## Background
We lend observation equipment to fire services and event organisers. Our telescopic masts are too low for large sites. We need a tethered quadcopter camera drone that hangs over its vehicle for a day, sends pictures down and carries a relay radio. The ground station with winch and landing platform exists. A small workshop with plain machines will build the aircraft.

## Goals
- Hold a height of 100 m in still air for 24 hours.
- Peak lift of at least 1.6 times the flying weight, tether pull included.
- Day zoom and thermal pictures together. The view turns without end at 100°/s, reaches from straight down to 25° above the horizon, and stays level when the aircraft leans 25°.
- If the tether's supply fails, land under control from 100 m.
- If control is lost, the ground crew can stop the rotors by an independent way, and the fall is slowed.
- One person can change a damaged rotor arm or the camera in the field with hand tools.

## Constraints
- 30 aircraft a year. Build cost about 15,000 dollars each; one-off tooling has to pay back within the first year.
- 9.5 kg ready to fly, without tether.
- Rotors turn inside a 2.2 m circle. Standing height at most 600 mm, under the platform's lid.
- Tether: 4.5 mm, 25 g/m, two cores and an earth, 750 V DC at up to 8 A, no data line. It pulls down with 40 N at full height and rises through the middle of the platform.
- Relay radio: 52 x 24 x 77 mm, 190 g, 12 V, 8 W, upright on top.
- Works in rain.
- Survives a touch-down at 1.2 m/s on one corner without lasting damage.

---

**1. What the rotors have to hold up**

The tether adds 40 N to the aircraft's weight. I expect 10.9 kg in the materials chosen below, so the rotors carry 107 + 40 = 147 N, or 37 N each. Other load cases are a tether held fast at full thrust, a hard landing on one skid end, and the opening of a parachute, which I estimate at 1,800 N.

Four 28 inch propellers give 67 N each at peak: 268 / 147 = 1.8 times the load. Rotors of 20 inches would make a handier aircraft, but ideal hover power rises as the diameter falls, here by 716 / 508 = 1.41, all day long. With motors on a 1,200 mm diagonal, the discs pass each other with about 125 mm to spare and fit a circle of 1.91 m.

Each propeller sits directly on an 87 mm outrunner. Hover takes an estimated 1.24 N m at 2,400 rpm, against 1.35 rated. Peak thrust takes 1.24 x 67 / 37 = 2.25, against 2.3. A gear would add wear to a machine that runs for days.

**2. Arms that stay out of the rotors' rhythm**

The rotors turn at 34 to 40 Hz in hover, and blades pass at 68 to 80 Hz. Arms and frame should sway between the two.

- The arms are bought carbon tubes, 30 x 26 mm, of 140 GPa. Aluminium of the same size would bend twice as far and weigh 161 g instead of 96.
- At the cross-bolt's hole, 67 N x 367 mm / 930 mm³ = 26 MPa, without help from the spigot inside.
- The frame is two 2 mm plates, 78 mm apart, joined by four root blocks, two leg sockets and six braces. One 4 mm plate would weigh as much but have about a thousandth of the bending stiffness.
- The upper plate is 7075, because the parachute pulls on it; the lower is 6061.

I estimate the modes at 46 to 63 Hz, still to be tested.

**3. The tether and the camera both want the middle**

The camera needs the belly for its all-round view. A tether hung from the tail, 126 mm behind the centre, would pitch the aircraft with 40 x 0.126 = 5 N m. The rear rotors would carry 8% more, and they already run at 92% of rated torque.

So the tether has a cranked guide: down behind the camera, then forward under it to the centre line. The turning camera clears the upright tube by about 20 mm. A load cord takes the pull to a pin in the guide, and the electric lead hangs slack beside it.

The guide is two carbon tubes on a sand-cast elbow of A356-T6. A held tether at full thrust pulls with 268 - 107 = 161 N. At the elbow's upright spigot, 21.7 mm with a 16 mm bore, that is 161 x 126 / 707 = 29 MPa; on the inside of the tight bend I estimate 35. Sintered nylon breaks at about 48 MPa and would creep or fail in a snatch. A sand pattern suits 30 a year, though its cost is still to be worked out.

**4. A view that turns without end**

Three axes are needed: pan and tilt to aim, roll to keep the horizon level. Each has a hollow-shaft motor of 0.1 N m, 0.2 at peak. I estimate the turning parts at 0.0025 kg m². Reaching 100°/s in 0.1 s takes 0.0025 x 17.5 = 0.044 N m, plus about 0.01 of slip-ring drag in pan. Roll and tilt turn less mass, and a sliding brass weight balances the ball.

The slip ring's rotor is turned by two jaws on the pan motor's shaft. They have 0.4 mm of float on each side, so the ring's small bearings take no run-out. Wires for roll and tilt pass through the hollow shafts.

The gimbal hangs on four dampers and comes off a bayonet: four screws and a 30° turn.

**5. Power, heat and two ways down**

Hover takes about 32 A at 50 V, or 1.6 kW. The estimated peak of 3.9 kW has to be measured before release, as it all but uses up the 4 kW of the two converters. They stand on a milled sink with twelve channels 2.5 mm wide, which lies on the floor plate and forms the duct of two fans. I estimate a rise of 22 K, to be tested.

- Supply lost: a 44 V, 3 Ah pack takes over through an ideal diode. 132 Wh / 1.6 kW is nearly 5 minutes, of which I count on four; descending at 1 m/s takes 100 s.
- Control lost: a separate radio receiver opens a loop that cuts all four speed controllers, then fires a parachute rated for 15 kg. Aircraft and 100 m of tether weigh 13.4 kg.

**6. Shells without moulds**

A carbon laminate cover would be lighter, but its mould would be shared by only 30 aircraft a year. The cost aim decides for sintered nylon with a 2 mm wall: cover, mast and ball need no tools, and bosses, wells and cable eyes come with the print. The price is mass.

Foam seals the cover along the floor, but the body is not tight. Air and water leave through openings in the belly.

**7. Landing beside the tether**

Two splayed carbon legs carry skids about 456 mm apart, leaving the middle free. The guide's mouth ends 54 mm above the platform. Legs and skids spring; the milled 6061 T-joints take the bending. For 1.4 m/s on one skid end I estimate 155 MPa there, against a yield of about 240.

**How the pieces are made**

- Plates and braces: laser-cut; braces are tapped in jigs, and the dowels' and blade pivots' holes reamed.
- Blocks, mounts, sockets, sink and gimbal structure: milled or turned 6061, anodised. Outlines suit a few clampings.
- Tubes: bought cut and drilled.
- Tether elbow: sand-cast, heat-treated to T6, then its spigots turned to fit the tubes.
- Cover, mast, ball, battery pan and the caps of mast and radio: sintered PA12.
- Gaskets: cut from adhesive foam.
- Skid balls: moulded rubber, one small tool.
- Bought: motors, controllers, blades, converters, cameras, avionics, parachute, connectors.

The heat sink's two dowels stand 183 mm apart. The second sits in a slot in the floor, since two close holes would take up only ±0.03 mm of error.

**Order of assembly**

1. Dowel and screw root blocks, leg sockets and tether beam to the floor.
2. Add sink, fans, converters, inlet, gimbal hanger, distribution board and braces.
3. Fit legs and skids.
4. Build each arm aside, pull its wires through, and fix it with six screws.
5. Fit the equipped upper plate, then the parachute.
6. Hook in the battery pan and screw it; bolt on the tether guide and thread the lead.
7. Lower the cover, which has one plug and twelve screws.
8. Hang the gimbal, check motor directions, fit propellers.

For service, an arm comes off with its wires: the root block's 22 mm hole lets its plug through. The cover must come off first.

**Check against the brief**

The changes asked for under mass aren't in the model that follows yet; they and the buyer's answers hold up its release.

- 100 m for 24 hours: to be tested. Motors run at 92% of rated torque in still air, so strong wind means flying lower.
- Peak lift: met, 1.8 against 1.6; the 1.6 takes 1.24 x 1.6 = 2.0 N m of each motor's 2.3, and about 3.9 x (1.6 / 1.82)^1.5 = 3.2 kW.
- Camera: day and thermal cameras look out of one ball together; the axes' ranges and speed are met in level flight, with endless pan, 120°/s, 30° up and 30° of roll; in a 25° lean towards the view, only 5° above the horizon remain. A clear picture straight down is missed: the tilt reaches 90°, but the tether guide covers the thermal lens in part or whole at every pan angle, and the tether hangs in the day picture. Looking aft, the guide's upright tube stands in the view, and to each side a leg, so the aircraft has to turn. Towards the four corners, rotors cross the picture from about 18° up, so there too it has to turn. I must ask the buyer whether he can live with such turns, with 5° in that lean, and with a downward picture that is clear only from some angle off the vertical, still to be worked out; a camera set clear of the tether would lose its all-round view.
- Landing on reserve: to be tested; the sum above gives time enough.
- Independent stop and slowed fall: provided, to be tested.
- Field changes: to be tested; hex keys and the bayonet serve them.
- Mass: missed, about 10.9 kg against 9.5. Aluminium plates and nylon shells cause it. Plates and cover have to become carbon laminate, with the stop receiver's aerial led outside, the metal parts earthed by wire, and glued nut plates in place of the clinched nuts. The saving, the mould's cost, the frame's modes and the upper plate's strength under the parachute's pull are to be worked out; for what is then left of the 1.4 kg I must ask the buyer.
- Circle: met, 1.91 m of 2.2. Height: met, 539 mm of 600.
- Tether: current met, 5.5 A at peak against 8; data travels on the power cores. It leaves on the centre line, but its 26 mm coupler and the slack lead's loop, about 150 mm wide, hang below the skids; the buyer must say whether the platform's opening lets them through.
- Radio: met, it stands in a cradle on the roof.
- Rain: to be tested.
- Touch-down: to be tested, once the bending of the skid and leg tubes is worked out as well.
- Cost: not costed; a priced parts list is needed before release. Sintered shells, bought tubes and laser-cut plates serve it; the laminate asked for under mass would add to it, and the cover's mould, like the elbow's pattern and the skid balls' tool, has to pay back within the first year.
- Other weak spots: the modes lie only about 5 Hz from either excitation, and at peak thrust the rotors turn at 55 Hz, right among them, so the sway there has to be worked out and the frame retuned if it is too large; and a winch that stops dead could load the elbow to an estimated 85 MPa. As cast it would break at 130, and a break would drop the tether on people below, so the elbow is heat-treated to T6, which breaks at about 230 MPa, 2.7 times that load.

design.py (build123d, millimetres) builds the pieces and their assembly, and ends with product, the parts list, where each made piece names the folder of its shop programs. Its other words: bodies: what moves as one, the first standing still; joins: how the copies of a body hold; joints: a tree, each at 0 in the pose drawn; cables: drawn only; order: each copy with the way it comes from, and how far; show: about six seconds of the product at work; yearly: how many are made in a year; spec: the ratings, loads, sizes and flows of such a product; drives: what moves each axis; tools: tool points with their payload; balances: it walks, flies, swims or balances. Part 1 of 4:

FILE: design.py
"""Tethered quadcopter with a three-axis ball camera, in hover. +y is forward."""
import math
from collections import namedtuple
from functools import cache

from build123d import *


# ---------------------------------------------------------------- sizes
# Heights of the body's pieces count from the top of the floor plate.
BELLY = 1060  # floor plate above the ground, with the end of the tether hanging free
PLATE = 2
DECK_Z = 78  # underside of the deck
DECK_TOP = DECK_Z + PLATE
LEAD_IN = 0.5
PLAY = 0.5  # wherever a sintered piece takes another in
CROSS_HOLE = 4.3  # for an M4 bolt through a tube
DOWEL_HOLE, KEY_HOLE = 3.97, 2.48  # reamed for a press on m6 dowels of 4 and 2.5
PIN_D, PIN_L, PIN_PROUD, PIN_FIT = 3, 8, 1.8, 0.03  # dowels that locate pieces on the floor: their holes are reamed so much under, the floor's so much over
# The second dowel of a pair only clocks its piece: in a wider reamed hole where the two stand close, in a slot that points at the first where they stand far apart
WIDE_PIN_HOLE, PIN_SLOT_L, PIN_SLOT_W = 3.1, 4.2, 3.2
PITCH = {2.5: 0.45, 3: 0.5, 4: 0.7, 5: 0.8, 6: 1}
CLEAR = {2.5: 2.9, 3: 3.4, 4: 4.5, 5: 5.5}
INSERT_D, INSERT_L = 4, 5
CLINCH = {3: (6.3, 1.5, 4.2), 4: (7.9, 2, 5.4)}  # self-clinching nuts: across, high, hole

HALF_WIDTH, TAIL_Y, NOSE_Y = 132, -200, 191
CORNER_SLOPE, TAIL_CORNER, NOSE_CORNER, CORNER_R = 39, 39, 30, 12  # the cut corners: angle to the sides, lengths, rounding
WALL = 2
SHOULDER_Z, TOP_Z = 76, 126
# height, and how far side, nose and tail have drawn in there
SHOULDER = [(SHOULDER_Z, 0, 0, 0), (88, 2, 3, 3), (100, 8, 10, 16), (110, 16, 16, 48), (118, 27, 23, 95), (123, 39, 31, 135), (TOP_Z, 52, 39, 165)]
COVER_LEAN = 30  # the cover is sintered on its side, across the room's diagonal
RIM_W, RIM_T = 11, 2.5
GASKET_T, GASKET_SET, COLLAR_D = 3, 2, 8  # foam free and squeezed, and the collars that stop the squeeze
BLISTER_X, BLISTER_W, BLISTER_LOW, BLISTER_HIGH = 162, 42, 46, 70
COVER_SCREWS = [*[(s * 125.5, y) for s in (-1, 1) for y in (-130, -20, 125)], *[(x, y) for x in (-70, 0, 70) for y in (TAIL_Y + 6.5, NOSE_Y - 6.5)]]
FLOAT = 1  # each way, in the slots that take the screws of long sintered pieces
BUTTON_AT, SOCKET_AT = (31, 59), (-31, 56)  # x and z on the rear face
SOCKET_WELL = (27, 32, 8)
STUB_AT = (0, -89, 122)
TIE_EYES = [(-64, 36), (-64, -20)]  # under the roof, for the cover's loom

# Arms and rotors. Hover is 34 to 40 turns a second; the modes of arms and braced frame lie between that and the blades' 68 to 80 Hz.
DIAGONAL = 1200
ARM_HEADING, DIHEDRAL = 39, 3.5
ARM_REACH, ROOT_Z = 398, 58  # root block's face to motor axis; height of the arm's axis at that face
ARM_D, ARM_BORE, ARM_L = 30, 26, 340
ROOT_W, ROOT_L, ROOT_WEB, ROOT_FLANGE = 32, 38, 10, 7
ROOT_SCREW_U, ROOT_PINS = (-17, -31), [(-15, 11), (-34, -11)]
PILOT_D, PILOT_L, WIRE_WAY = 22, 4, 19  # an XT60 plug passes, so the arm comes off with its wires
FOOT_T, FOOT_DROP = 12, 57
FOOT_SCREWS = [(y, z) for y in (-11.5, 11.5) for z in (-19, -36, -53)]
FOOT_DOWEL_Z = -44.5
SPIGOT_D, SPIGOT_L, SPIGOT_BORE = ARM_BORE - 0.3, 40, 22
ARM_BOLT_X = 31
MOUNT_D, MOUNT_LOW, MOUNT_TOP, MOUNT_ROOF = 78, -5.5, 14, 3
SLEEVE_D, SLEEVE_W, SLEEVE_LUG, SLEEVE_GAP = 35, 46, 9, 0.8
WAIST_W, WAIST_H, WAIST_TO = 34.4, 5, -50  # between its lugs the clamp is cut back, and bares the screws
SLEEVE_FROM, SLEEVE_TO = -84, -42
TUBE_END = FOOT_T + ARM_L - ARM_REACH
CLAMP_SCREWS = [(x, y) for x in (-73, -57) for y in (-19.2, 19.2)]
CLOCK_X, FOOT_CLOCK_X, CLOCK_D, CLOCK_L = -65, 20, 3, 6  # a spring pin at each end of the tube sets the motor's axis true to the foot
LID_T, LID_PCD, LAMP_X, DRAIN_X = 1.2, 68, 29, -31
ESC_SIZE, ESC_SCREWS = (46, 34, 9), [(-18, 0), (16, 0)]
PHASE_X = -26
MOTOR_D, MOTOR_H, MOTOR_PILOT, MOTOR_PCD, BELL_PCD = 87, 31, 20, 36, 23  # 8108 class: 4 x M4 on 36, 4 x M3 on 23
HUB_D, HUB_L, HUB_W, HUB_T, HUB_NECK, HUB_ROOM = 32, 82, 26, 3, 9, 17
BLADE_X, BLADE_ROOT_D, BLADE_ROOT_T = 28, 22, 7
PIVOT_D, PIVOT_L, PIVOT_THREAD = 5, 16, 7  # shoulder screw, whose ground shank passes through both lugs
BUSH_D, BUSH_L, BUSH_FLANGE_D, BUSH_FLANGE, WAVE_T, WAVE_GAP = 7, 4, 11, 1, 0.5, 0.7  # two bushes in a blade, and the wave washer that damps its swing
FORK = BLADE_ROOT_T + 2 * BUSH_FLANGE + WAVE_GAP
HUB_H = HUB_NECK + PIVOT_L - HUB_T
BLADE_Z = HUB_H - FORK + BUSH_FLANGE
# radius, chord, thickness, pitch angle, rise
BLADE = [(42, 19, 6.4, 0, 0), (56, 28, 7, 11, 0), (80, 50, 6.5, 21, 0), (115, 68, 5.5, 20, 0.5), (165, 67, 4.6, 14, 1), (220, 56, 3.6, 10, 1),
         (280, 42, 2.8, 8, 0.5), (325, 30, 2, 6.5, -0.5), (348, 18, 1.5, 6, -1.5), (358, 7, 1, 6, -2)]
# name, side in x and y, hand seen from above, angle of the blades from the arm
ROTORS = [("rear left", -1, -1, 1, 108), ("rear right", 1, -1, -1, 128), ("front right", 1, 1, 1, 126), ("front left", -1, 1, -1, 58)]

# Landing gear
LEG_X, LEG_Y, SPLAY = 138.5, 38, 16  # where the leg's axis meets the floor plate
LEG_D, LEG_BORE, LEG_L, LEG_TOP = 25, 22, 310, -2
SKID_D, SKID_BORE, SKID_SPAN = 20, 17, 524
SKID_BALL_D, SKID_BALL_FLAT, SKID_IN_BALL = 33, 13, 5
POST_X, POST_T, LEG_SOCKET_W = 106, 10, 28
LEG_SEAT, LEG_SOCKET_H, LEG_PIN_D, LEG_LOCK = 6, 32, 20, 20  # along the leg
POST_SCREW_Y, POST_PIN_Y = (-5, 5), (-11, 11)
FERRULE_D, FERRULE_END, FERRULE_BOLT = 29, -42, -28
TEE_D, TEE_H, TEE_SEAT, TEE_BOLT = FERRULE_D, 42, 13, 29
TEE_SLEEVE_D, TEE_SLEEVE_L, SKID_SEAT, SKID_BOLT_Y = 23, 70, SKID_D + 0.2, 24
TEE_BLEND = 5  # between the leg's boss and the skid's sleeve

# Braces that close floor and deck into a box and take the parachute's pull: their nodes, each a place and a height
BRACE_T, BRACE_W, BRACE_PAD, BRACE_X, FRONT_BRACE_Y = 6, 3.5, (8, 9), 113.5, 158
BRACES = {"Long brace": [(-136, 0), (-94, DECK_Z), (-52, 0), (-17, DECK_Z), (18, 0)], "Short brace": [(58, 0), (95, DECK_Z), (132, 0)],
          "Cross brace": [(-96, 0), (-40, DECK_Z), (40, DECK_Z), (96, 0)], "Front brace": [(-66, 0), (0, DECK_Z), (66, 0)]}

# Belly, cooling and power
FAN_X, FAN_Y, FAN_SIZE, FAN_T, FAN_PITCH, FAN_BORE = 55, -94, 60, 15, 50, 57
POD_SIZE, POD_PEG = (74, 66, 18), (-33, -27.5)
# About 18 m3/h from each fan take the converters' 92 W of hover away at a rise of 22 K
SINK_L, SINK_H, SINK_BASE, CHANNELS, CHANNEL_W, FIN_T, CHANNEL_END_R = 236, 26, 2.5, 12, 2.5, 1, 31.5
SINK_W = CHANNELS * (CHANNEL_W + FIN_T) + FIN_T
SINK_PINS = [(-88, 25), (88, -25)]
OUTLET_X, OUTLET_L, MID_OUTLET_Y, MID_OUTLET = 104, 22, -90, (26, 33)  # beside each pod, and through the tether beam
CONVERTER_SIZE, THERMAL_PAD_T = (108, 58, 20), 0.3
CONVERTER_Z = SINK_H + THERMAL_PAD_T
INLET_AT, INLET_SIZE, INLET_PITCH = (50, -142), (48, 28, 24), (38, 18)
PAN_SIZE, PAN_Y, PAN_RIB, PAN_SIDE = (216, 95, 12), 102.5, 3, 4.5
PAN_PITCH, PAN_GRIP = (184, 69), 6  # four screws from below lock the pan
HOOK_X, HOOK_W, HOOK_T, HOOK_TOE, PAN_SLIDE = 96, 10, 4, 3.5, 4  # without them it hangs on two hooks, until it is slid aft
PAN_DRAINS, DRAIN_D = [(x, y) for x in (-78, -26, 26, 78) for y in (-39, 39)], 4
BATTERY_SIZE = (156, 80, 36)
BATTERY_Z = -PLATE - PAN_SIZE[2] + WALL + PAN_RIB
BATTERY_SOCKET_X, SOCKET_H = 66, 8
STRAP_Y, STRAP_X, STRAP_Z, STRAP_W, STRAP_T, STRAP_R, STRAP_IN = (82, 123), 94, -6, 14, 2, 2, 81
PAD_X, PAD_L, PAD_T, PAD_SET = 62, 30, 6, 4
RADAR_Y, RADAR_D, RADAR_T, RADAR_SCREW_X = 120, 60, 6, 20
PDB_Y, PDB_Z, PDB_SIZE, PDB_PITCH, BOARD_T = -12, 40, (116, 92), (100, 82), 1.6
XT60_X, XT60_PITCH = 49.5, 7.2  # lying XT60 plugs, which are pulled sideways
PDB_INLETS = {"left converter": (-1, -27), "right converter": (1, -27), "battery": (-1, 27)}  # side and y
PDB_OUTLETS = {"rear left": (-1, -9), "rear right": (1, -9), "front right": (1, 9), "front left": (-1, 9)}
PDB_PLUGS = {"stop": (20, -40), "regulator": (32, -40), "sense": (16, 40), "charger": (32, 40)}
GLAND_AT, GLAND_HOLE, GLAND_H = (0, -136), 12.2, 21  # M12 cable gland
FAN_LEAD, FAN_BUSH_D = (33, 27.5), 5.6  # the fan's lead from its centre
EARTH_AT, LOCK_WASHER_T, LUG_T = (-45, -140), 0.6, 0.8

# Deck
DECK_X, DECK_REAR, DECK_FRONT = 117.5, -148, 165
DAMPER_D, DAMPER_H = 10, 10
PILOT_Y, PILOT_SIZE, PILOT_DAMPERS = -5, (85, 44, 13), (100, 48)
COMPUTER_AT, COMPUTER_SIZE, COMPUTER_PITCH = (-52, -92), (86, 58, 20), (76, 48)
MODEM_AT, MODEM_SIZE, MODEM_PITCH = (84, -15), (40, 60, 14), (30, 50)
STOPPER_AT, STOPPER_SIZE, STOPPER_PITCH = (86, 75), (30, 40, 12), (20, 30)
LOOM_SOCKET_AT, LOOM_SOCKET_SIZE, LOOM_SOCKET_PITCH = (-90, -40), (36, 22, 12), (28, 12)
REGULATOR_AT, REGULATOR_SIZE, REGULATOR_PITCH, REGULATOR_LIFT = (49, -101), (88, 84), (80, 76), 8
REGULATOR_PLUGS = {"supply": (-27, 37), "left fan": (-14, 37), "right fan": (-4, 37), "modem": (6, 37), "gimbal": (24, 37),
                   "computer": (-22, -37), "radio": (-11, -37), "button": (0, -37), "autopilot": (11, -37)}
CHUTE_Y, CHUTE_D, CHUTE_LOW, CHUTE_PCD, CHUTE_EAR = 98, 104, 36, 132, 10
HATCH_SEAL_D, HATCH_SEAL_T, HATCH_SEAL_SET = 116, 5, 3.5
HATCH_SEAL_Z = TOP_Z - 2 * WALL - HATCH_SEAL_SET

# Mast and radio
MAST_Y, MAST_Z, MAST_W, MAST_H = -178, 100, 26, 73
MAST_FOOT, MAST_TOP = (-24, 26), (-59, -41)  # rear and front edge
MAST_SCREWS = [(-6, 12), (6, 12), (0, 1)]
HEAD_Y, HEAD_D, HEAD_LOW, HEAD_SEAM, HEAD_TOP, HEAD_PCD = -65, 80, 81, 98, 110, 66
GNSS_SCREW_X = 24
RADIO_Y, RADIO_SIZE, CRADLE_T, RADIO_CAP_H = 24, (52, 24, 77), 3, 24
RADIO_SCREW_X, CRADLE_SCREW_X, RADIO_LEAD_X, RADIO_LEAD_Z = (-18, 18), -62, -42, 25
PIPE_D, PIPE_BORE, PIPE_H, BUNG_L = 14, 10, 10, 8  # stand pipe on the roof, which keeps rain from the radio's leads

# Tether guide
BEAM_W, BEAM_H, BEAM_REAR, BEAM_FRONT = 32, 36, -160, -24
BEAM_BASE, BEAM_STEP = 3, 11  # floors of the pockets
BEAM_HOLLOW, BEAM_SLOT = 23, (24, 8)  # both ends are hollow under their screws: depth, and the rear one's slot
BEAM_SCREWS = [(x, y) for x in (-8, 8) for y in (BEAM_REAR + 6, BEAM_FRONT - 6)]
BEAM_PINS = [(0, y) for y in (BEAM_REAR + 6, BEAM_FRONT - 6)]
GUIDE_Y, GUIDE_SOCKET_H, GUIDE_PITCH, GUIDE_BOLT = -126, 29, 24, 16
GUIDE_D, GUIDE_BORE = 25, 22
GUIDE_DROP, GUIDE_TURN, GUIDE_RUN, GUIDE_R = 213, 86, 114, 20
ELBOW_LEG, ELBOW_SPIGOT, ELBOW_BORE = 24, 30, 16
ELBOW_PLUG, ELBOW_TIP = GUIDE_BORE - 0.3, 1  # its spigots are primed, and glued into the tubes with epoxy
MOUTH_L, ANCHOR_BACK = 12, 12
COUPLER_AT, COUPLER_D, COUPLER_L, RELIEF_L, TETHER_D = (-17, 12, -812), 26, 135, 95, 4.5

# Camera gimbal; the yoke's and the ball's sizes count from the ball's centre
BALL_D, BALL_Y, BALL_Z, BALL_FLAT, BALL_FACE = 129, 15, -141, 54, 46
BALL_SCREWS = [(x, z) for x in (-28, 28) for z in (-48, 48)]
DAY_Z, DAY_WINDOW, THERMAL_Z, THERMAL_WINDOW = 9.5, 38, -29, 22
GIMBAL_D, GIMBAL_H, STATOR_PCD, ROTOR_PCD, GRIP = 35, 22, 20, 16, 4
NECK_D, NECK_TOP, PAN_FACE = 40, -13, -60
NECK_BORE, NECK_SCREW_Z, HANGER_BORE, HANGER_PCD, HANGER_SPIGOT = 34, -22, 25, 32, 13  # four screws lock the gimbal on its bayonet
BAYONET_TURN, BAYONET_Z, BAYONET_L, BAYONET_SEAT = 30, -6.5, 6, 1
BAYONET = [(0, 4, 5), (180, 2.5, 3.5)]  # side, pin and slot: the thick pin doesn't enter the narrow slot, so the gimbal fits one way only
GIMBAL_DAMPERS = (60, 48)
SLIP_D, SLIP_L, CONTACT_D = 12.5, 26, 16  # the slip ring ends in pads, which meet spring pins in the hanger
SLIP_MOUTH_D, SLIP_MOUTH_L, SLIP_ROTOR_D, SLIP_ROTOR_TOP, SLIP_FLATS = 10, 5, 8, 22, 5  # its rotor ends in two flats, in the mouth of the case
COUPLING_L, COUPLING_BORE, COUPLING_GLUE, COUPLING_EDGE = 14, 5, 0.1, 0.3  # the coupling's shank is glued into the pan motor's shaft with epoxy
JAW_D, JAW_H, JAW_FLOOR, JAW_FLOAT, JAW_END_PLAY = 9, 4, 1, 0.4, 0.5  # its jaws turn the flats, and float so that the ring's bearings take no run-out
SHAFT_BORE, SHAFT_END, MOTOR_PLUG_R, MOTOR_PLUG_D = 7, 0.5, 12, 6
YOKE_IN, YOKE_OUT, YOKE_H, YOKE_DISC = 55, 61, 27, 48
YOKE_R, YOKE_BACK, ROLL_FACE, DRUM_D, DRUM_BACK, PAN_ARM_W = 66, 74, -73, 44, -106.5, 28
GROOVE_W, GROOVE_X, GROOVE_R, GROOVE_END_R = 7, 58, 70.5, 12.5  # for the loom, under the yoke's cover
SKIN, YOKE_COVER_END, YOKE_COVER_Z = 1.5, -20, 8.5
SPINE_W, SPINE_T, SPINE_FOOT, SPINE_SLOPE, SPINE_KNEE, LOOM_ROOM = 24, 9, 7, 32, -30, 3  # the pan arm's metal, under its cover
PAN_COVER_SCREWS = [(-7.5, 26), (7.5, 26)]
CRADLE_X, SHELF_Z, SHELF_T, TAB_Y = YOKE_IN - GIMBAL_H, -13, 5, 33
CRADLE_SCREWS = [(x, z) for x in (-25, 25) for z in (-24, 24)]
DAY_SCREWS = [(x, y) for x in (-16, 16) for y in (-14, 20)]
THERMAL_SCREWS = [(-6, 10), (6, 26)]
DRIVER_Y, DRIVER_SCREW_X = -36, 14
IDLER_X, IDLER_PCD, IDLER_SHANK = 51, 27, 19
STOP_R, TILT_NOTCH, ROLL_LUG = 21, (-102, 42), (260, 280)  # stops 5 degrees past each range spare the loom when the power is off
TRIM_SIZE, TRIM_AT, TRIM_SLIDE = (20, 28, 8), (-33, 2), 2.5  # weight that balances the ball about tilt and roll
HOUSING_D, HOUSING_BASE, HOUSING_ROOM, HOUSING_PILOT, HOUSING_PILOT_L = 30, 2, 24, 8, 3
BEARING_D, BEARING_BORE, BEARING_W = 26, 17, 5  # 6803 bearing

# ---------------------------------------------------------------- helpers
LOW, HIGH = (Align.CENTER, Align.CENTER, Align.MIN), (Align.CENTER, Align.CENTER, Align.MAX)
UP, DOWN, RIGHT, LEFT, FORE, AFT = (0, 0, 1), (0, 0, -1), (1, 0, 0), (-1, 0, 0), (0, 1, 0), (0, -1, 0)
# A hole: its mouth, the way out of it, diameter, depth, and "drill", "tap", "blind tap", "ream", "blind ream" or "flat".
Bore = namedtuple("Bore", "at out d depth kind", defaults=["drill"])


def sin(angle):
    return math.sin(math.radians(angle))


def cos(angle):
    return math.cos(math.radians(angle))


def ring(pcd, count=4, start=45):
    return [(pcd / 2 * cos(start + 360 * k / count), pcd / 2 * sin(start + 360 * k / count)) for k in range(count)]


def grid(pitch, centre=(0, 0)):
    return [(centre[0] + i * pitch[0] / 2, centre[1] + j * pitch[1] / 2) for i in (-1, 1) for j in (-1, 1)]


def facing(point, out, along=None):
    return Location(Plane(tuple(point), x_dir=along, z_dir=tuple(out)))


def cut(bores):
    """Sinks holes into the part that is being built. A blind thread is drilled three pitches deeper."""
    for bore in bores:
        with Locations(facing(bore.at, bore.out)):
            Cylinder(bore.d / 2, bore.depth, align=HIGH, mode=Mode.SUBTRACT)
            if bore.kind == "blind tap":
                Cylinder((bore.d - PITCH[bore.d]) / 2, bore.depth + 3 * PITCH[bore.d], align=HIGH, mode=Mode.SUBTRACT)


def lead_in(point, out, d):
    """Chamfers the mouth of a bore."""
    with Locations(facing(point, out)):
        Cone(d / 2 - LEAD_IN, d / 2, LEAD_IN, align=HIGH, mode=Mode.SUBTRACT)


def peg(point, out, d, length, tip=0):
    """Adds a round boss, with a chamfered tip if it enters a bore."""
    with Locations(facing(point, out)):
        Cylinder(d / 2, length - tip, align=LOW)
        if tip:
            with Locations((0, 0, length - tip)):
                Cone(d / 2, d / 2 - tip, tip, align=LOW)


def block(xs, ys, zs, mode=Mode.ADD):
    with Locations((min(xs), min(ys), min(zs))):
        Box(abs(xs[1] - xs[0]), abs(ys[1] - ys[0]), abs(zs[1] - zs[0]), align=(Align.MIN,) * 3, mode=mode)


def outline(points, plane=Plane.XY):
    with BuildSketch(plane) as sketch:
        with BuildLine():
            Polyline(*points, close=True)
        make_face()
    return sketch.sketch


def turned(points):
    """Adds a body of revolution about z, from its (radius, z) corners."""
    revolve(outline(points, Plane.XZ), Axis.Z)


def sector(plane, radii, angles):
    """A piece of a ring, between two radii and two angles."""
    with BuildSketch(plane) as sketch:
        with BuildLine():
            inner, outer = (CenterArc((0, 0), radius, angles[0], angles[1] - angles[0]) for radius in radii)
            for end in (0, 1):
                Line(inner @ end, outer @ end)
        make_face()
    return sketch.sketch


def near(sketch, points):
    return [sketch.vertices().sort_by_distance((x, y, 0))[0] for x, y in points]


# ---------------------------------------------------------------- frames
BODY = Pos(0, 0, BELLY)
MOTOR_XY = DIAGONAL / 2 * cos(45)
ROOT_X, ROOT_Y = (MOTOR_XY - ARM_REACH * cos(DIHEDRAL) * part for part in (cos(ARM_HEADING), sin(ARM_HEADING)))
CORNERS = [Pos(i * ROOT_X, j * ROOT_Y, 0) * Rot(0, 0, j * (90 - i * (90 - ARM_HEADING))) for _, i, j, _, _ in ROTORS]
ROOTS = [corner * Pos(0, 0, ROOT_Z) * Rot(0, -DIHEDRAL, 0) for corner in CORNERS]
TIPS = [root * Pos(ARM_REACH, 0, 0) for root in ROOTS]
MOTORS = [tip * Pos(0, 0, MOUNT_TOP) for tip in TIPS]
HUBS = [motor * Pos(0, 0, MOTOR_H) * Rot(0, 0, rotor[4]) for motor, rotor in zip(MOTORS, ROTORS)]
LEGS = [Pos(side * LEG_X, LEG_Y, 0) * Rot(0, 0, 90 - 90 * side) * Rot(0, -SPLAY, 0) for side in (-1, 1)]
TEES = [leg * Pos(0, 0, LEG_TOP - LEG_L - TEE_SEAT) for leg in LEGS]
GUIDE = Pos(0, GUIDE_Y, -PLATE - BEAM_H)
GUIDE_END = Pos(0, GUIDE_RUN * sin(GUIDE_TURN), -GUIDE_DROP - GUIDE_RUN * cos(GUIDE_TURN)) * Rot(GUIDE_TURN - 90, 0, 0)
MOUTH = GUIDE * GUIDE_END
MAST = Pos(0, MAST_Y, MAST_Z)
BALL = Pos(0, BALL_Y, BALL_Z)
# Each gimbal motor stands on its stator's face, with z toward its rotor and x toward its socket.
GIMBAL_MOTORS = [facing((0, 0, PAN_FACE + GIMBAL_H), DOWN, FORE), BALL * facing((0, ROLL_FACE - GIMBAL_H, 0), FORE, UP), BALL * facing((-YOKE_IN, 0, 0), RIGHT, AFT)]
BRACE_FRAMES = {**{name: [facing((side * BRACE_X, 0, 0), RIGHT, FORE) for side in (-1, 1)] for name in ("Long brace", "Short brace")},
                "Cross brace": [facing((0, LEG_Y, 0), AFT, RIGHT)], "Front brace": [facing((0, FRONT_BRACE_Y, 0), AFT, RIGHT)]}


def spot(frame, *point):
    return tuple((frame * Pos(*point)).position)


def way(frame, direction):
    return tuple((frame * Pos(*direction)).position - frame.position)


ROOT_SCREWS = [spot(corner, u, 0, 0)[:2] for corner in CORNERS for u in ROOT_SCREW_U]
POST_SCREWS = [(side * (POST_X + POST_T / 2), LEG_Y + y) for side in (-1, 1) for y in POST_SCREW_Y]
FAN_SCREWS = [p for side in (-1, 1) for p in grid((FAN_PITCH, FAN_PITCH), (side * FAN_X, FAN_Y))]
PAN_SCREWS, STRAP_SCREWS = grid(PAN_PITCH, (0, PAN_Y)), [(side * STRAP_X, y) for y in STRAP_Y for side in (-1, 1)]
CHUTE_SCREWS = [(x, CHUTE_Y + y) for x, y in ring(CHUTE_PCD)]
PDB_SCREWS = grid(PDB_PITCH, (0, PDB_Y))
BRACE_FEET, BRACE_HEADS = ([spot(frame, at, z, 0)[:2] for name, nodes in BRACES.items() for frame in BRACE_FRAMES[name] for at, z in nodes if z == height] for height in (0, DECK_Z))
BLOCK_PINS = [*[spot(corner, u, v, 0)[:2] for corner in CORNERS for u, v in ROOT_PINS], *[(side * (POST_X + POST_T / 2), LEG_Y + y) for side in (-1, 1) for y in POST_PIN_Y]]
SINK_FLOOR_PINS = [(x, FAN_Y + y) for x, y in SINK_PINS]
FLOOR_PINS = BLOCK_PINS + SINK_FLOOR_PINS
MODULE_SCREWS = grid(COMPUTER_PITCH, COMPUTER_AT) + grid(MODEM_PITCH, MODEM_AT) + grid(STOPPER_PITCH, STOPPER_AT) + grid(LOOM_SOCKET_PITCH, LOOM_SOCKET_AT)


# ---------------------------------------------------------------- shell
def plan(z=0, side=0, nose=0, tail=0):
    """The body's eight-sided outline at a height, drawn in at sides, nose and tail."""
    x, front, rear, slope = HALF_WIDTH - side, NOSE_Y - nose, TAIL_Y + tail, sin(CORNER_SLOPE) / cos(CORNER_SLOPE)
    half = [(x - TAIL_CORNER * slope, rear), (x, rear + TAIL_CORNER), (x, front - NOSE_CORNER), (x - NOSE_CORNER * slope, front)]
    with BuildSketch(Plane.XY.offset(z)) as sketch:
        Polygon(*half, *[(-a, b) for a, b in half[::-1]], align=None)
        fillet(sketch.vertices(), CORNER_R)
    return sketch.sketch


@cache
def hull(inset=0):
    """The shell's outer body, or the room that lies an inset inside it."""
    with BuildPart() as part:
        loft([plan(z - inset * (z - SHOULDER_Z) / (TOP_Z - SHOULDER_Z), side + inset, nose + inset, tail + inset) for z, side, nose, tail in SHOULDER])
        extrude(plan(SHOULDER_Z, inset, inset, inset), amount=GASKET_SET - SHOULDER_Z - inset)
    return part.part


@cache
def blister(inset=0):
    """The fairing over the right leg's socket."""
    with BuildPart() as part:
        x, low, high = BLISTER_X - inset, BLISTER_LOW - inset / 2, BLISTER_HIGH - 1.3 * inset
        root = HALF_WIDTH - 1 - 2 * inset
        side = outline([(root, GASKET_SET - inset), (x, GASKET_SET - inset), (x, low), (HALF_WIDTH - 1, high), (root, high + 1)][:5 if inset else 4], Plane.XZ)
        extrude(side, amount=BLISTER_W / 2 - inset, both=True)
        outer = [e for e in part.edges() if e.bounding_box().max.X > x - 0.1 and e.bounding_box().max.Z > low - 0.1]
        fillet(outer, 5 - inset)
    return part.part.moved(Pos(0, LEG_Y, 0))


def belly_outline():
    with BuildSketch() as sketch:
        add(plan())
        with Locations((0, LEG_Y)):
            RectangleRounded(2 * BLISTER_X, BLISTER_W, 5)
    return sketch.sketch


@cache
def rim():
    """The flange on which the shell stands, broken at the four arms."""
    with BuildSketch() as sketch:
        add(belly_outline())
        add(plan(0, RIM_W, RIM_W, RIM_W), mode=Mode.SUBTRACT)
        with Locations((0, LEG_Y)):
            RectangleRounded(2 * BLISTER_X - 11, BLISTER_W - 8, 3, mode=Mode.SUBTRACT)
        with Locations(*COVER_SCREWS):
            Circle(COLLAR_D / 2 + 3.5)
        add(belly_outline(), mode=Mode.INTERSECT)
        with Locations(*CORNERS):
            Rectangle(60, ROOT_W + 2 * PLAY, mode=Mode.SUBTRACT)
    return sketch.sketch


def shell():
    """The cover's skin, rim and screw bosses."""
    with BuildPart() as part:
        add([hull(), blister(), blister().mirror(Plane.YZ)])
        add([hull(WALL), blister(WALL), blister(WALL).mirror(Plane.YZ)], mode=Mode.SUBTRACT)
        extrude(Pos(0, 0, GASKET_SET) * rim(), amount=RIM_T)
        for x, y in COVER_SCREWS:
            peg((x, y, GASKET_SET), UP, 10, 8)
            peg((x, y, 0), UP, COLLAR_D, GASKET_SET)
        cut(Bore((x, y, 0), DOWN, INSERT_D, INSERT_L + 2) for x, y in COVER_SCREWS)
        for corner in CORNERS:  # slots that drop over the arms' feet
            with BuildSketch(Plane(corner * Pos(-4, 0, 0) * Location(Plane.YZ))):
                SlotCenterToCenter(2 * ROOT_Z + 1, ROOT_W + 2 * PLAY, rotation=90)
            extrude(amount=16, mode=Mode.SUBTRACT)
    return part.part


def make_cover():
    rear = TAIL_Y
    well_w, well_h, well_deep = SOCKET_WELL
    with BuildPart() as hatch:  # stiffens the hatch's edge against its seal
        peg((0, CHUTE_Y, TOP_Z), DOWN, HATCH_SEAL_D + 2, 2 * WALL)
        add(hull(1), mode=Mode.INTERSECT)
    with BuildPart() as part:
        add(shell())
        for side in (-1, 1):  # windows to the legs' lock screws
            with BuildSketch(Plane.YZ.offset(side * BLISTER_X)):
                with Locations((LEG_Y, 23)):
                    RectangleRounded(22, 34, 7)
            extrude(amount=3, both=True, mode=Mode.SUBTRACT)
        # Seat of the mast, sunk into the rear shoulder
        ys = [MAST_Y + y for y in MAST_FOOT]
        block((-MAST_W / 2 - 2.5, MAST_W / 2 + 2.5), (rear + 3, ys[1] + 2.5), (MAST_Z - 4, MAST_Z + 1))
        block((-MAST_W / 2 - 2.5, MAST_W / 2 + 2.5), (MAST_Y + 6, ys[1] + 2.5), (MAST_Z, MAST_Z + 6))
        block((-MAST_W / 2 - 2.5, MAST_W / 2 + 2.5), (MAST_Y + 18, ys[1] + 2.5), (MAST_Z, MAST_Z + 9))
        extrude(outline([(rear + 0.5, SHOULDER_Z + 4), (rear + 5, MAST_Z - 12), (rear + 14, MAST_Z - 1), (rear + 14, MAST_Z), (ys[0], MAST_Z), (ys[0], MAST_Z - 12)], Plane.YZ), amount=MAST_W / 2, both=True)
        for side in (-1, 1):  # gussets under the seat
            gusset = [(rear + 1, 62), (rear + 1, SHOULDER_Z), (rear + 4, 88), (rear + 11, MAST_Z - 3), (ys[1], MAST_Z - 3), (ys[1], MAST_Z - 5)]
            extrude(outline(gusset, Plane.YZ.offset(side * 11.5)), amount=1.2, both=True)
        block((-MAST_W / 2 - PLAY, MAST_W / 2 + PLAY), (rear - 10, ys[1] + PLAY), (MAST_Z, TOP_Z), Mode.SUBTRACT)
        cut(Bore((x, MAST_Y + y, MAST_Z), UP, CLEAR[3], 5) for x, y in MAST_SCREWS)
        cut([Bore((0, MAST_Y + MAST_FOOT[0] + 13, MAST_Z), UP, 8, 14)])
        # Rear face: button, and a well for the service socket and its lamp
        x, z = SOCKET_AT
        with BuildSketch(Plane.XZ.offset(-rear - 1)):
            with Locations((x, z)):
                RectangleRounded(well_w + 2 * WALL, well_h + 2 * WALL, 5)
        extrude(amount=1 - well_deep - WALL)
        with BuildSketch(Plane.XZ.offset(-rear)):
            with Locations((x, z)):
                RectangleRounded(well_w, well_h, 3)
        extrude(amount=-well_deep, mode=Mode.SUBTRACT)
        cut([Bore((x, rear + well_deep, z - 4), AFT, 16 + PLAY, WALL), Bore((x, rear + well_deep, z + 11), AFT, 5.3, WALL),
             Bore((BUTTON_AT[0], rear, BUTTON_AT[1]), AFT, 22 + PLAY, WALL)])  # M16 socket, 5 mm lamp, 22 mm button
        # Top: stub aerial, radio and parachute
        peg(STUB_AT, DOWN, 16, 8)
        add(hatch.part)
        block((CRADLE_SCREW_X - 7, RADIO_SIZE[0] / 2), (RADIO_Y - 8, RADIO_Y + 8), (TOP_Z - 4, TOP_Z - 1))
        peg((RADIO_LEAD_X, RADIO_Y, TOP_Z - 1), UP, PIPE_D, PIPE_H + 1, LEAD_IN)
        for x, y in TIE_EYES:
            block((x - 4, x + 4), (y - 3, y + 3), (TOP_Z - 6, TOP_Z - 1))
            block((x - 5, x + 5), (y - 1.6, y + 1.6), (TOP_Z - 4.2, TOP_Z - 2.6), Mode.SUBTRACT)
        cut([Bore(STUB_AT, UP, 6 + PLAY, 8), Bore((CRADLE_SCREW_X, RADIO_Y, TOP_Z), UP, CLEAR[3], 4), Bore((RADIO_LEAD_X, RADIO_Y, TOP_Z + PIPE_H), UP, PIPE_BORE, PIPE_H + 4),
             *[Bore((x, RADIO_Y, TOP_Z), UP, CLEAR[4], 4) for x in RADIO_SCREW_X], Bore((0, CHUTE_Y, TOP_Z + 1), UP, CHUTE_D + 4 * PLAY, 8)])
    with BuildPart() as leaning:
        add(part.part, rotation=(-COVER_LEAN, 0, 0))
    return leaning.part


def gasket(toward, end):
    """Foam that stops rain creeping in along the floor. The body is not tight: it breathes at the arms, and drains at legs, gimbal and battery pan."""
    with BuildPart() as part:
        extrude(rim().faces().sort_by(toward)[end], amount=GASKET_T, dir=UP)
        cut(Bore((x, y, GASKET_T), UP, COLLAR_D + PLAY, GASKET_T) for x, y in COVER_SCREWS)
    return part.part


def make_side_gasket():
    return gasket(Axis.X, -1)


def make_end_gasket():
    return gasket(Axis.Y, 0)


def make_nose_gasket():
    return gasket(Axis.Y, -1)


def make_hatch_seal():
    """Foam ring on the parachute's flange, which the cover squeezes by 30%."""
    with BuildPart() as part:
        with BuildSketch():
            Circle(HATCH_SEAL_D / 2)
            Circle(CHUTE_D / 2 + PLAY, mode=Mode.SUBTRACT)
        extrude(amount=HATCH_SEAL_T)
    return part.part


# ---------------------------------------------------------------- frame
def holes_in_sketch(points, d):
    with Locations(*points):
        Circle(d / 2, mode=Mode.SUBTRACT)


FLOOR_PIN_HOLES = [*[Bore((x, y, 0), UP, PIN_D + PIN_FIT, PLATE, "ream") for x, y in (FLOOR_PINS + BEAM_PINS)[0::2]],
                   *[Bore((x, y, 0), UP, WIDE_PIN_HOLE, PLATE, "ream") for x, y in BLOCK_PINS[1::2]]]


def make_floor_plate():
    duct = SINK_W - 2 * FIN_T
    with BuildSketch() as inlet:
        Circle(FAN_BORE / 2)
        Rectangle(FAN_SIZE, duct, mode=Mode.INTERSECT)
    with BuildPart() as part:
        with BuildSketch():
            add(belly_outline())
            holes_in_sketch(ROOT_SCREWS + POST_SCREWS + BEAM_SCREWS + [EARTH_AT], CLEAR[4])
            holes_in_sketch(FAN_SCREWS + PDB_SCREWS + BRACE_FEET + grid(GIMBAL_DAMPERS) + grid(INLET_PITCH, INLET_AT), CLEAR[3])
            with Locations(*[Pos(x, y) * Rot(0, 0, math.degrees(math.atan2(y, x))) for x, y in COVER_SCREWS]):  # the cover shrinks and swells about its middle
                SlotCenterToCenter(2 * FLOAT, CLEAR[3], mode=Mode.SUBTRACT)
            with Locations(*[Pos(x, y) * Rot(0, 0, math.degrees(math.atan2(y - y0, x - x0))) for (x0, y0), (x, y) in (SINK_FLOOR_PINS, BEAM_PINS)]):
                SlotOverall(PIN_SLOT_L, PIN_SLOT_W, mode=Mode.SUBTRACT)
            holes_in_sketch(PAN_SCREWS, CLINCH[3][2])
            holes_in_sketch([(side * (LEG_X + 0.3), LEG_Y) for side in (-1, 1)], FERRULE_D + 3)
            holes_in_sketch([(0, 0)], NECK_D + 4)
            holes_in_sketch([GLAND_AT], GLAND_HOLE)
            holes_in_sketch([(side * FAN_X + x, FAN_Y + y) for side in (-1, 1) for x, y in (FAN_LEAD, POD_PEG)], FAN_BUSH_D + PLAY)
            with Locations((-FAN_X, FAN_Y), (FAN_X, FAN_Y)):
                add(inlet.sketch, mode=Mode.SUBTRACT)
            with Locations((-OUTLET_X, FAN_Y), (OUTLET_X, FAN_Y)):  # warm air leaves here
                RectangleRounded(OUTLET_L, duct, 2, mode=Mode.SUBTRACT)
            with Locations((0, MID_OUTLET_Y)):
                RectangleRounded(*MID_OUTLET, 2, mode=Mode.SUBTRACT)
            with Locations((0, PAN_Y - PAN_SLIDE / 4)):
                RectangleRounded(2 * (STRAP_IN + STRAP_T) + 3, BATTERY_SIZE[1] + 2 * PAN_SLIDE + 1, 4, mode=Mode.SUBTRACT)
            with Locations(*[(side * HOOK_X, PAN_Y - PAN_SLIDE / 2) for side in (-1, 1)]):
                RectangleRounded(HOOK_W + 2 * PLAY, HOOK_T + PAN_SLIDE + 2 * PLAY, PLAY, mode=Mode.SUBTRACT)
        extrude(amount=-PLATE)
        cut(FLOOR_PIN_HOLES)
    return part.part


def make_deck():
    """Upper frame plate, which takes the parachute's pull."""
    with BuildPart() as part:
        with BuildSketch() as sketch:
            with Locations((0, (DECK_REAR + DECK_FRONT) / 2)):
                RectangleRounded(2 * DECK_X, DECK_FRONT - DECK_REAR, 20)
            with Locations(*CORNERS), Locations((-40, 0)):
                RectangleRounded(70, ROOT_W - 2, 5)
            fillet([v for v in sketch.vertices() if min(abs(v.Y - DECK_REAR), abs(v.Y - DECK_FRONT)) < 0.01 and abs(v.X) < DECK_X - 25], 12)
            holes_in_sketch(ROOT_SCREWS + POST_SCREWS, CLEAR[4])
            holes_in_sketch(CHUTE_SCREWS, CLINCH[4][2])
            holes_in_sketch(grid(PILOT_DAMPERS, (0, PILOT_Y)) + grid(REGULATOR_PITCH, REGULATOR_AT) + MODULE_SCREWS + BRACE_HEADS, CLEAR[3])
            holes_in_sketch([(0, CHUTE_Y)], CHUTE_D + 1)
            for centre, size in (((-80, 4), (30, 46)), ((80, 24), (30, 13)), ((0, -50), (132, 14)), ((0, PILOT_Y), (76, 52)), (COMPUTER_AT, (58, 40)), (REGULATOR_AT, (58, 52)), (MODEM_AT, (30, 34))):
                with Locations(centre):
                    RectangleRounded(*size, 6, mode=Mode.SUBTRACT)
        extrude(amount=PLATE)
    return part.part


def brace_holes(name):
    return [Bore((at, z, 0), FORE if z else AFT, 3, 5, "blind tap") for at, z in BRACES[name]]


def make_brace(name):
    """Bars between tapped pads, which stand on the floor and under the deck."""
    nodes = [Vector(at, abs(z - BRACE_PAD[1] / 2)) for at, z in BRACES[name]]
    with BuildPart() as part:
        with BuildSketch():
            with Locations(*nodes):
                RectangleRounded(*BRACE_PAD, 1)
            for start, end in zip(nodes, nodes[1:]):
                SlotCenterPoint((start + end) / 2, end, BRACE_W)
        extrude(amount=BRACE_T / 2, both=True)
        cut(brace_holes(name))
    return part.part


def make_long_brace():
    return make_brace("Long brace")


def make_short_brace():
    return make_brace("Short brace")


def make_cross_brace():
    return make_brace("Cross brace")


def make_front_brace():
    return make_brace("Front brace")


def level(u, z):
    """A point of the root block, from its distance along the level and its height over the floor."""
    return u * cos(DIHEDRAL) + (z - ROOT_Z) * sin(DIHEDRAL), (z - ROOT_Z) * cos(DIHEDRAL) - u * sin(DIHEDRAL)


def on_face(x, z):
    """The point at height z over the floor on a face square to the arm."""
    return x, (z - ROOT_Z - x * sin(DIHEDRAL)) / cos(DIHEDRAL)


def in_xz(point, y=0):
    return point[0], y, point[1]


PLUMB = (sin(DIHEDRAL), 0, cos(DIHEDRAL))
ROOT_FACE_HOLES = [*[Bore((0, y, z), RIGHT, 3, 8, "blind tap") for y, z in FOOT_SCREWS], Bore((0, 0, FOOT_DOWEL_Z), RIGHT, DOWEL_HOLE, ROOT_WEB + 3, "ream")]
ROOT_PLATE_HOLES = [*[Bore(in_xz(level(u, z)), tuple(s * v for v in PLUMB), 4, ROOT_FLANGE + 0.5, "tap") for u in ROOT_SCREW_U for z, s in ((0, -1), (DECK_Z, 1))],
                    *[Bore(in_xz(level(u, 0), y), tuple(-v for v in PLUMB), PIN_D - PIN_FIT, ROOT_FLANGE + 0.5, "ream") for u, y in ROOT_PINS]]

def make_root_block():
    inner = [on_face(-ROOT_WEB, DECK_Z - ROOT_FLANGE), on_face(-ROOT_WEB, ROOT_FLANGE)]
    with BuildPart() as part:
        with BuildSketch(Plane.XZ) as side:
            Polygon(on_face(0, 0), on_face(0, DECK_Z), level(-ROOT_L, DECK_Z), level(-ROOT_L, DECK_Z - ROOT_FLANGE), *inner,
                    level(-ROOT_L, ROOT_FLANGE), level(-ROOT_L, 0), align=None)
            fillet(near(side, inner), 5.5)
        extrude(amount=ROOT_W / 2, both=True)
        cut([*ROOT_FACE_HOLES, *ROOT_PLATE_HOLES, Bore((0, 0, 0), RIGHT, PILOT_D, ROOT_WEB + 4)])
        lead_in((0, 0, 0), RIGHT, PILOT_D + 2 * LEAD_IN)
    return part.part


FOOT_HOLES = [*[Bore((0, y, z), LEFT, CLEAR[3], FOOT_T) for y, z in FOOT_SCREWS], Bore((0, 0, FOOT_DOWEL_Z), LEFT, 4.1, FOOT_T, "ream")]
FOOT_SEATS = [Bore((FOOT_T, y, z), RIGHT, 6, 3, "flat") for y, z in FOOT_SCREWS]
FOOT_CROSS = [Bore((ARM_BOLT_X, 0, ARM_D / 2), UP, CROSS_HOLE, ARM_D), Bore((FOOT_CLOCK_X, 0, SPIGOT_D / 2), UP, CLOCK_D, 2.5)]


def make_arm_foot():
    with BuildPart() as part:
        with BuildSketch(Plane.YZ) as face:
            Circle(ROOT_W / 2)
            Rectangle(ROOT_W, FOOT_DROP, align=(Align.CENTER, Align.MAX))
            fillet(face.vertices().group_by(Axis.Y)[0], 2)
        extrude(amount=FOOT_T)
        peg((FOOT_T, 0, 0), RIGHT, SPIGOT_D, SPIGOT_L, LEAD_IN)
        peg((0, 0, 0), LEFT, PILOT_D - 0.06, PILOT_L, LEAD_IN)
        cut([*FOOT_HOLES, *FOOT_SEATS, *FOOT_CROSS, Bore((FOOT_T + SPIGOT_L, 0, 0), RIGHT, SPIGOT_BORE, SPIGOT_L), Bore((FOOT_T, 0, 0), RIGHT, WIRE_WAY, FOOT_T + PILOT_L)])
    return part.part


def tube(d, bore, length, holes):
    """Carbon tube, which its supplier cuts to length and drills."""
    with BuildPart() as part:
        with BuildSketch():
            Circle(d / 2)
            Circle(bore / 2, mode=Mode.SUBTRACT)
        extrude(amount=length)
        cut(holes)
    return part.part


ARM_HOLES = [Bore((-ARM_D / 2, 0, ARM_BOLT_X - FOOT_T), LEFT, CROSS_HOLE, ARM_D),
             *[Bore((-ARM_D / 2, 0, x - FOOT_T), LEFT, CLOCK_D, 3) for x in (FOOT_CLOCK_X, ARM_REACH + CLOCK_X)]]


def make_arm():
    return tube(ARM_D, ARM_BORE, ARM_L, ARM_HOLES)


# ---------------------------------------------------------------- motor mounts and propellers
def sleeve_half():
    """Section of the arm's clamp above its slit."""
    radius, half = SLEEVE_D / 2, SLEEVE_W / 2
    lean = math.degrees(math.atan2(SLEEVE_LUG, half) + math.acos(radius / math.hypot(half, SLEEVE_LUG)))
    x, z = radius * cos(lean), radius * sin(lean)
    with BuildSketch(Plane.YZ) as sketch:
        with BuildLine():
            Polyline((-x, z), (-half, SLEEVE_LUG), (-half, SLEEVE_GAP / 2), (half, SLEEVE_GAP / 2), (half, SLEEVE_LUG), (x, z))
            ThreePointArc((x, z), (0, radius), (-x, z))
        make_face()
    return sketch.sketch


def mount_plan():
    with BuildSketch() as sketch:
        Circle(MOUNT_D / 2)
        Rectangle(-SLEEVE_FROM, SLEEVE_W, align=(Align.MAX, Align.CENTER))
        fillet(sketch.vertices().filter_by_position(Axis.X, -MOUNT_D / 2, -1), 8)
    return sketch.sketch


def mount_room():
    """Pocket for the speed controller, round four screw bosses."""
    with BuildSketch() as sketch:
        Circle(MOUNT_D / 2 - WALL)
        holes_in_sketch(ring(LID_PCD), 9)
        fillet([v for v in sketch.vertices() if abs(v.Y) > 1 and abs(math.hypot(v.X, v.Y) - MOUNT_D / 2 + WALL) < 0.01], 3.5)
    return sketch.sketch


def waist():
    """What is cut from both sides of the clamp, between its lugs."""
    with BuildSketch() as sketch:
        with Locations(*[(WAIST_TO - 25, side * (WAIST_W / 2 + 8)) for side in (-1, 1)]):
            RectangleRounded(50, 16, 3.5)
    return sketch.sketch


MOUNT_HOLES = [*[Bore((x, y, MOUNT_TOP - MOUNT_ROOF), DOWN, CLEAR[4], MOUNT_ROOF) for x, y in ring(MOTOR_PCD)],
               Bore((PHASE_X, 0, MOUNT_TOP - MOUNT_ROOF), DOWN, 8, MOUNT_ROOF), Bore((0, 0, MOUNT_TOP - MOUNT_ROOF), DOWN, MOTOR_PILOT, MOUNT_ROOF, "ream"),
               *[Bore((x, y, MOUNT_LOW), DOWN, 3, 6.5, "blind tap") for x, y in ring(LID_PCD)],
               *[Bore((x, y, WAIST_H), DOWN, CLEAR[3], SLEEVE_LUG) for x, y in CLAMP_SCREWS]]
MOUNT_SEATS = [Bore((x, y, SLEEVE_D / 2), UP, 6, SLEEVE_D / 2 - SLEEVE_LUG, "flat") for x, y in CLAMP_SCREWS]
MOUNT_WIRE_WAY, CLOCK_HOLE = Bore((TUBE_END, 0, 3), LEFT, 13, 11), Bore((CLOCK_X, 0, SLEEVE_D / 2), UP, CLOCK_D, 3)


def make_motor_mount():
    with BuildPart() as part:
        extrude(Pos(0, 0, MOUNT_LOW) * mount_plan(), amount=MOUNT_TOP - MOUNT_LOW)
        block((SLEEVE_FROM, SLEEVE_TO), (-SLEEVE_W, SLEEVE_W), (SLEEVE_GAP / 2, MOUNT_TOP), Mode.SUBTRACT)
        block((SLEEVE_FROM, TUBE_END), (-SLEEVE_W, SLEEVE_W), (MOUNT_LOW, SLEEVE_GAP / 2), Mode.SUBTRACT)
        extrude(Pos(SLEEVE_FROM, 0, 0) * sleeve_half(), amount=SLEEVE_TO - SLEEVE_FROM, dir=RIGHT)
        extrude(waist(), amount=WAIST_H, mode=Mode.SUBTRACT)
        extrude(Pos(0, 0, MOUNT_LOW) * mount_room(), amount=MOUNT_TOP - MOUNT_ROOF - MOUNT_LOW, mode=Mode.SUBTRACT)
        cut([Bore((SLEEVE_FROM, 0, 0), LEFT, ARM_D, TUBE_END - SLEEVE_FROM), MOUNT_WIRE_WAY, CLOCK_HOLE, *MOUNT_HOLES, *MOUNT_SEATS])
        lead_in((0, 0, MOUNT_TOP), UP, MOTOR_PILOT + 2 * LEAD_IN)
    return part.part


CAP_L = TUBE_END - SLEEVE_FROM - 1
CAP_HOLES = [Bore((x - SLEEVE_FROM, y, WAIST_H), DOWN, 3, SLEEVE_LUG, "tap") for x, y in CLAMP_SCREWS]


def make_clamp_cap():
    with BuildPart() as part:
        extrude(sleeve_half(), amount=CAP_L, dir=RIGHT)
        extrude(Pos(-SLEEVE_FROM, 0, 0) * waist(), amount=WAIST_H, mode=Mode.SUBTRACT)
        cut([Bore((0, 0, 0), LEFT, ARM_D, CAP_L), *CAP_HOLES])
    return part.part


def make_mount_lid():
    with BuildPart() as part:
        with BuildSketch():
            Circle(MOUNT_D / 2)
            holes_in_sketch(ring(LID_PCD) + ESC_SCREWS, CLEAR[3])
            holes_in_sketch([(LAMP_X, 0)], 8.4)
            holes_in_sketch([(DRAIN_X, 0)], 3)  # lets out the rain that follows the motor's wires
        extrude(amount=-LID_T)
    return part.part


BLADE_BOLTS = [(-BLADE_X, 0), (BLADE_X, 0)]
HUB_HOLES = [*[Bore((x, y, HUB_H), UP, CLEAR[3], HUB_H) for x, y in ring(BELL_PCD)], Bore((0, 0, HUB_H), UP, HUB_ROOM, HUB_H - 5, "flat"), Bore((0, 0, 5), UP, 10, 5, "ream"),
             *[Bore((x, y, HUB_H - FORK), UP, PIVOT_D, HUB_H - FORK - HUB_NECK, "ream") for x, y in BLADE_BOLTS]]
HUB_PLATE_HOLES = [Bore((x, y, HUB_T), UP, PIVOT_D, HUB_T, "ream") for x, y in BLADE_BOLTS]


def make_propeller_hub():
    with BuildPart() as part:
        with BuildSketch(Plane.XY.offset(HUB_NECK)) as lugs:
            SlotOverall(HUB_L, HUB_W)
            Circle(HUB_D / 2)
            fillet(near(lugs, grid((HUB_D / 2, HUB_W))), 3.5)
        extrude(amount=HUB_H - FORK - HUB_NECK)
        peg((0, 0, 0), UP, HUB_D, HUB_H)
        cut(HUB_HOLES)
        lead_in((0, 0, 0), DOWN, 10 + 2 * LEAD_IN)
    return part.part


def make_hub_plate():
    with BuildPart() as part:
        with BuildSketch():
            SlotOverall(HUB_L, HUB_W)
            holes_in_sketch(ring(BELL_PCD), CLEAR[3])
            Circle(5, mode=Mode.SUBTRACT)
        extrude(amount=HUB_T)
        cut(HUB_PLATE_HOLES)
    return part.part


def make_blade(hand):
    """Carbon blade of a 28 inch folding propeller; hand 1 turns anticlockwise seen from above."""
    with BuildPart() as part:
        for radius, chord, thick, angle, rise in BLADE:
            camber = 0.04 * chord * (radius > BLADE[0][0])
            front = chord * (0.5 - 0.15 * min(1, (radius - BLADE[0][0]) / 60))
            shape = [(0, 0), (0.05, 0.27), (0.3, 0.5), (0.65, 0.36), (1, 0.05)]
            top, under = ([(hand * (front - t * chord), 4 * camber * t * (1 - t) + side * h * thick) for t, h in shape] for side in (1, -1))
            with BuildSketch(Plane.YZ.offset(radius)):
                with BuildLine():
                    Spline(*top[::-1], *under[1:])
                    Line(under[-1], top[-1])
                section = make_face(mode=Mode.PRIVATE)
                with Locations((0, BLADE_ROOT_T / 2 + rise)):
                    add(section.rotate(Axis.Z, hand * angle))
        loft()
        peg((BLADE_X, 0, 0), UP, BLADE_ROOT_D, BLADE_ROOT_T)
        block((BLADE_X, BLADE[0][0] + 2), (-BLADE_ROOT_D / 2, BLADE_ROOT_D / 2), (0, BLADE_ROOT_T))
        cut([Bore((BLADE_X, 0, 0), DOWN, BUSH_D, BLADE_ROOT_T)])
    return part.part


# ---------------------------------------------------------------- landing gear
def splayed(x, z):
    """A point of the right leg's socket, from the body's x and z."""
    return (x - LEG_X) * cos(SPLAY) + z * sin(SPLAY), z * cos(SPLAY) - (x - LEG_X) * sin(SPLAY)


def at_height(t, x=None, z=None):
    """Where the level t along the leg meets the body's plane x or z."""
    return ((x - LEG_X + t * sin(SPLAY)) / cos(SPLAY) if z is None else (z - t * cos(SPLAY)) / sin(SPLAY)), t


POST_HOLES = [*[Bore(in_xz(splayed(POST_X + POST_T / 2, z), y), (s * sin(SPLAY), 0, s * cos(SPLAY)), 4, 9, "blind tap") for y in POST_SCREW_Y for z, s in ((0, -1), (DECK_Z, 1))],
              *[Bore(in_xz(splayed(POST_X + POST_T / 2, 0), y), (-sin(SPLAY), 0, -cos(SPLAY)), PIN_D - PIN_FIT, PIN_L, "blind ream") for y in POST_PIN_Y]]
LOCK_HOLE = Bore((LEG_SOCKET_W / 2, 0, LEG_LOCK), RIGHT, CLEAR[5], 6)
LEG_PIN_L = LEG_SOCKET_H - 5
WEB_HOLE = Bore(in_xz(splayed(POST_X + 9, 19), LEG_SOCKET_W / 2), FORE, 10, LEG_SOCKET_W)


def make_leg_socket():
    """Barrel for the leg, on a post that ties floor and deck together."""
    top = LEG_SEAT + LEG_SOCKET_H
    throat = at_height(top, x=POST_X + POST_T)
    with BuildPart() as part:
        with BuildSketch(Plane.XZ) as side:
            Polygon(splayed(POST_X, 0), at_height(LEG_SEAT, z=0), (LEG_SOCKET_W / 2, LEG_SEAT), (LEG_SOCKET_W / 2, top), throat,
                    splayed(POST_X + POST_T, DECK_Z), splayed(POST_X, DECK_Z), align=None)
            fillet(near(side, [throat]), 5.5)
        extrude(amount=LEG_SOCKET_W / 2, both=True)
        cut([*POST_HOLES, LOCK_HOLE, WEB_HOLE, Bore((0, 0, LEG_SEAT), DOWN, LEG_PIN_D, LEG_PIN_L + 1)])
        lead_in((0, 0, LEG_SEAT), DOWN, LEG_PIN_D + 2 * LEAD_IN)
    return part.part


FERRULE_HOLES = [Bore((LEG_PIN_D / 2, 0, LEG_LOCK), RIGHT, 5, LEG_PIN_D, "tap"), Bore((0, FERRULE_D / 2, FERRULE_BOLT), FORE, CROSS_HOLE, FERRULE_D)]
FERRULE_PIN, FERRULE_BORE, FERRULE_CORE_D, FERRULE_CORE_Z = LEG_PIN_D - 0.06, LEG_D + 0.2, 12, 13


def make_leg_ferrule():
    pin, bore, outer, tip = FERRULE_PIN / 2, FERRULE_BORE / 2, FERRULE_D / 2, LEG_SEAT + LEG_PIN_L
    with BuildPart() as part:
        turned([(0, FERRULE_CORE_Z), (FERRULE_CORE_D / 2, FERRULE_CORE_Z), (FERRULE_CORE_D / 2, LEG_TOP), (bore, LEG_TOP), (bore, FERRULE_END + LEAD_IN), (bore + LEAD_IN, FERRULE_END),
                (outer - LEAD_IN, FERRULE_END), (outer, FERRULE_END + LEAD_IN), (outer, LEG_SEAT), (pin, LEG_SEAT), (pin, tip - 1), (pin - 1, tip), (0, tip)])
        cut(FERRULE_HOLES)
    return part.part


LEG_HOLES = [Bore((0, LEG_D / 2, z), FORE, CROSS_HOLE, LEG_D) for z in (TEE_BOLT - TEE_SEAT, LEG_L + FERRULE_BOLT - LEG_TOP)]


def make_leg():
    return tube(LEG_D, LEG_BORE, LEG_L, LEG_HOLES)


TEE_HOLES = [Bore((0, TEE_D / 2, TEE_BOLT), FORE, CROSS_HOLE, TEE_D), Bore((TEE_SLEEVE_D / 2, SKID_BOLT_Y, 0), RIGHT, CLEAR[3], TEE_SLEEVE_D)]


def make_skid_tee():
    """The leg's boss is blended into the skid's sleeve, and tapers to its width on two flats."""
    sleeve, boss = TEE_SLEEVE_D / 2, TEE_D / 2
    with BuildPart() as part:
        with BuildSketch(Plane.XZ) as round_section:
            Circle(sleeve)
        extrude(amount=TEE_SLEEVE_L / 2, both=True)
        split(bisect_by=Plane.XY)
        peg((0, 0, 0), UP, TEE_D, TEE_H)
        fillet(part.edges().filter_by(GeomType.BSPLINE), TEE_BLEND)
        for side in (-1, 1):
            extrude(outline([(side * sleeve, 0), (side * (2 * boss - sleeve), 2 * TEE_SEAT), (side * TEE_D, 0)], Plane.XZ), TEE_D, both=True, mode=Mode.SUBTRACT)
        extrude(round_section.sketch, TEE_SLEEVE_L / 2, both=True)
        cut([Bore((0, 0, TEE_H), UP, FERRULE_BORE, TEE_H - TEE_SEAT), Bore((0, TEE_SLEEVE_L / 2, 0), FORE, SKID_SEAT, TEE_SLEEVE_L), *TEE_HOLES])
        lead_in((0, 0, TEE_H), UP, FERRULE_BORE + 2 * LEAD_IN)
        lead_in((0, TEE_SLEEVE_L / 2, 0), FORE, SKID_SEAT + 2 * LEAD_IN)
    return part.part


SKID_L = SKID_SPAN + 2 * SKID_IN_BALL
SKID_HOLES = [Bore((SKID_D / 2, 0, SKID_L / 2 + SKID_BOLT_Y), RIGHT, 3.2, SKID_D)]


def make_skid():
    return tube(SKID_D, SKID_BORE, SKID_L, SKID_HOLES)


BALL_NECK_D, BALL_NECK_L = 25, 19


def make_skid_ball():
    with BuildPart() as part:
        Sphere(SKID_BALL_D / 2)
        split(bisect_by=Plane.XY.offset(SKID_BALL_FLAT), keep=Keep.BOTTOM)
        peg((0, 0, 0), DOWN, BALL_NECK_D, BALL_NECK_L, 1)
        cut([Bore((0, 0, -BALL_NECK_L), DOWN, SKID_D - 0.8, BALL_NECK_L + SKID_IN_BALL)])  # stretches over the skid
        lead_in((0, 0, -BALL_NECK_L), DOWN, SKID_D - 0.8 + 2 * LEAD_IN)
    return part.part


# ---------------------------------------------------------------- belly, cooling and power
SINK_POSTS = [(x, y - FAN_Y) for x, y in FAN_SCREWS]
SINK_HOLES = [*[Bore((x, y, z), out, 3, 7, "blind tap") for x, y in SINK_POSTS for z, out in ((0, DOWN), (SINK_H, UP))],
              *[Bore((x, y, 0), DOWN, PIN_D - PIN_FIT, PIN_L, "blind ream") for x, y in SINK_PINS]]
CHANNEL_RUN, CHANNEL_Z = SINK_L - 2 * CHANNEL_END_R - 2, SINK_H - SINK_BASE - CHANNEL_END_R
CHANNEL_Y = [(k - (CHANNELS - 1) / 2) * (CHANNEL_W + FIN_T) for k in range(CHANNELS)]
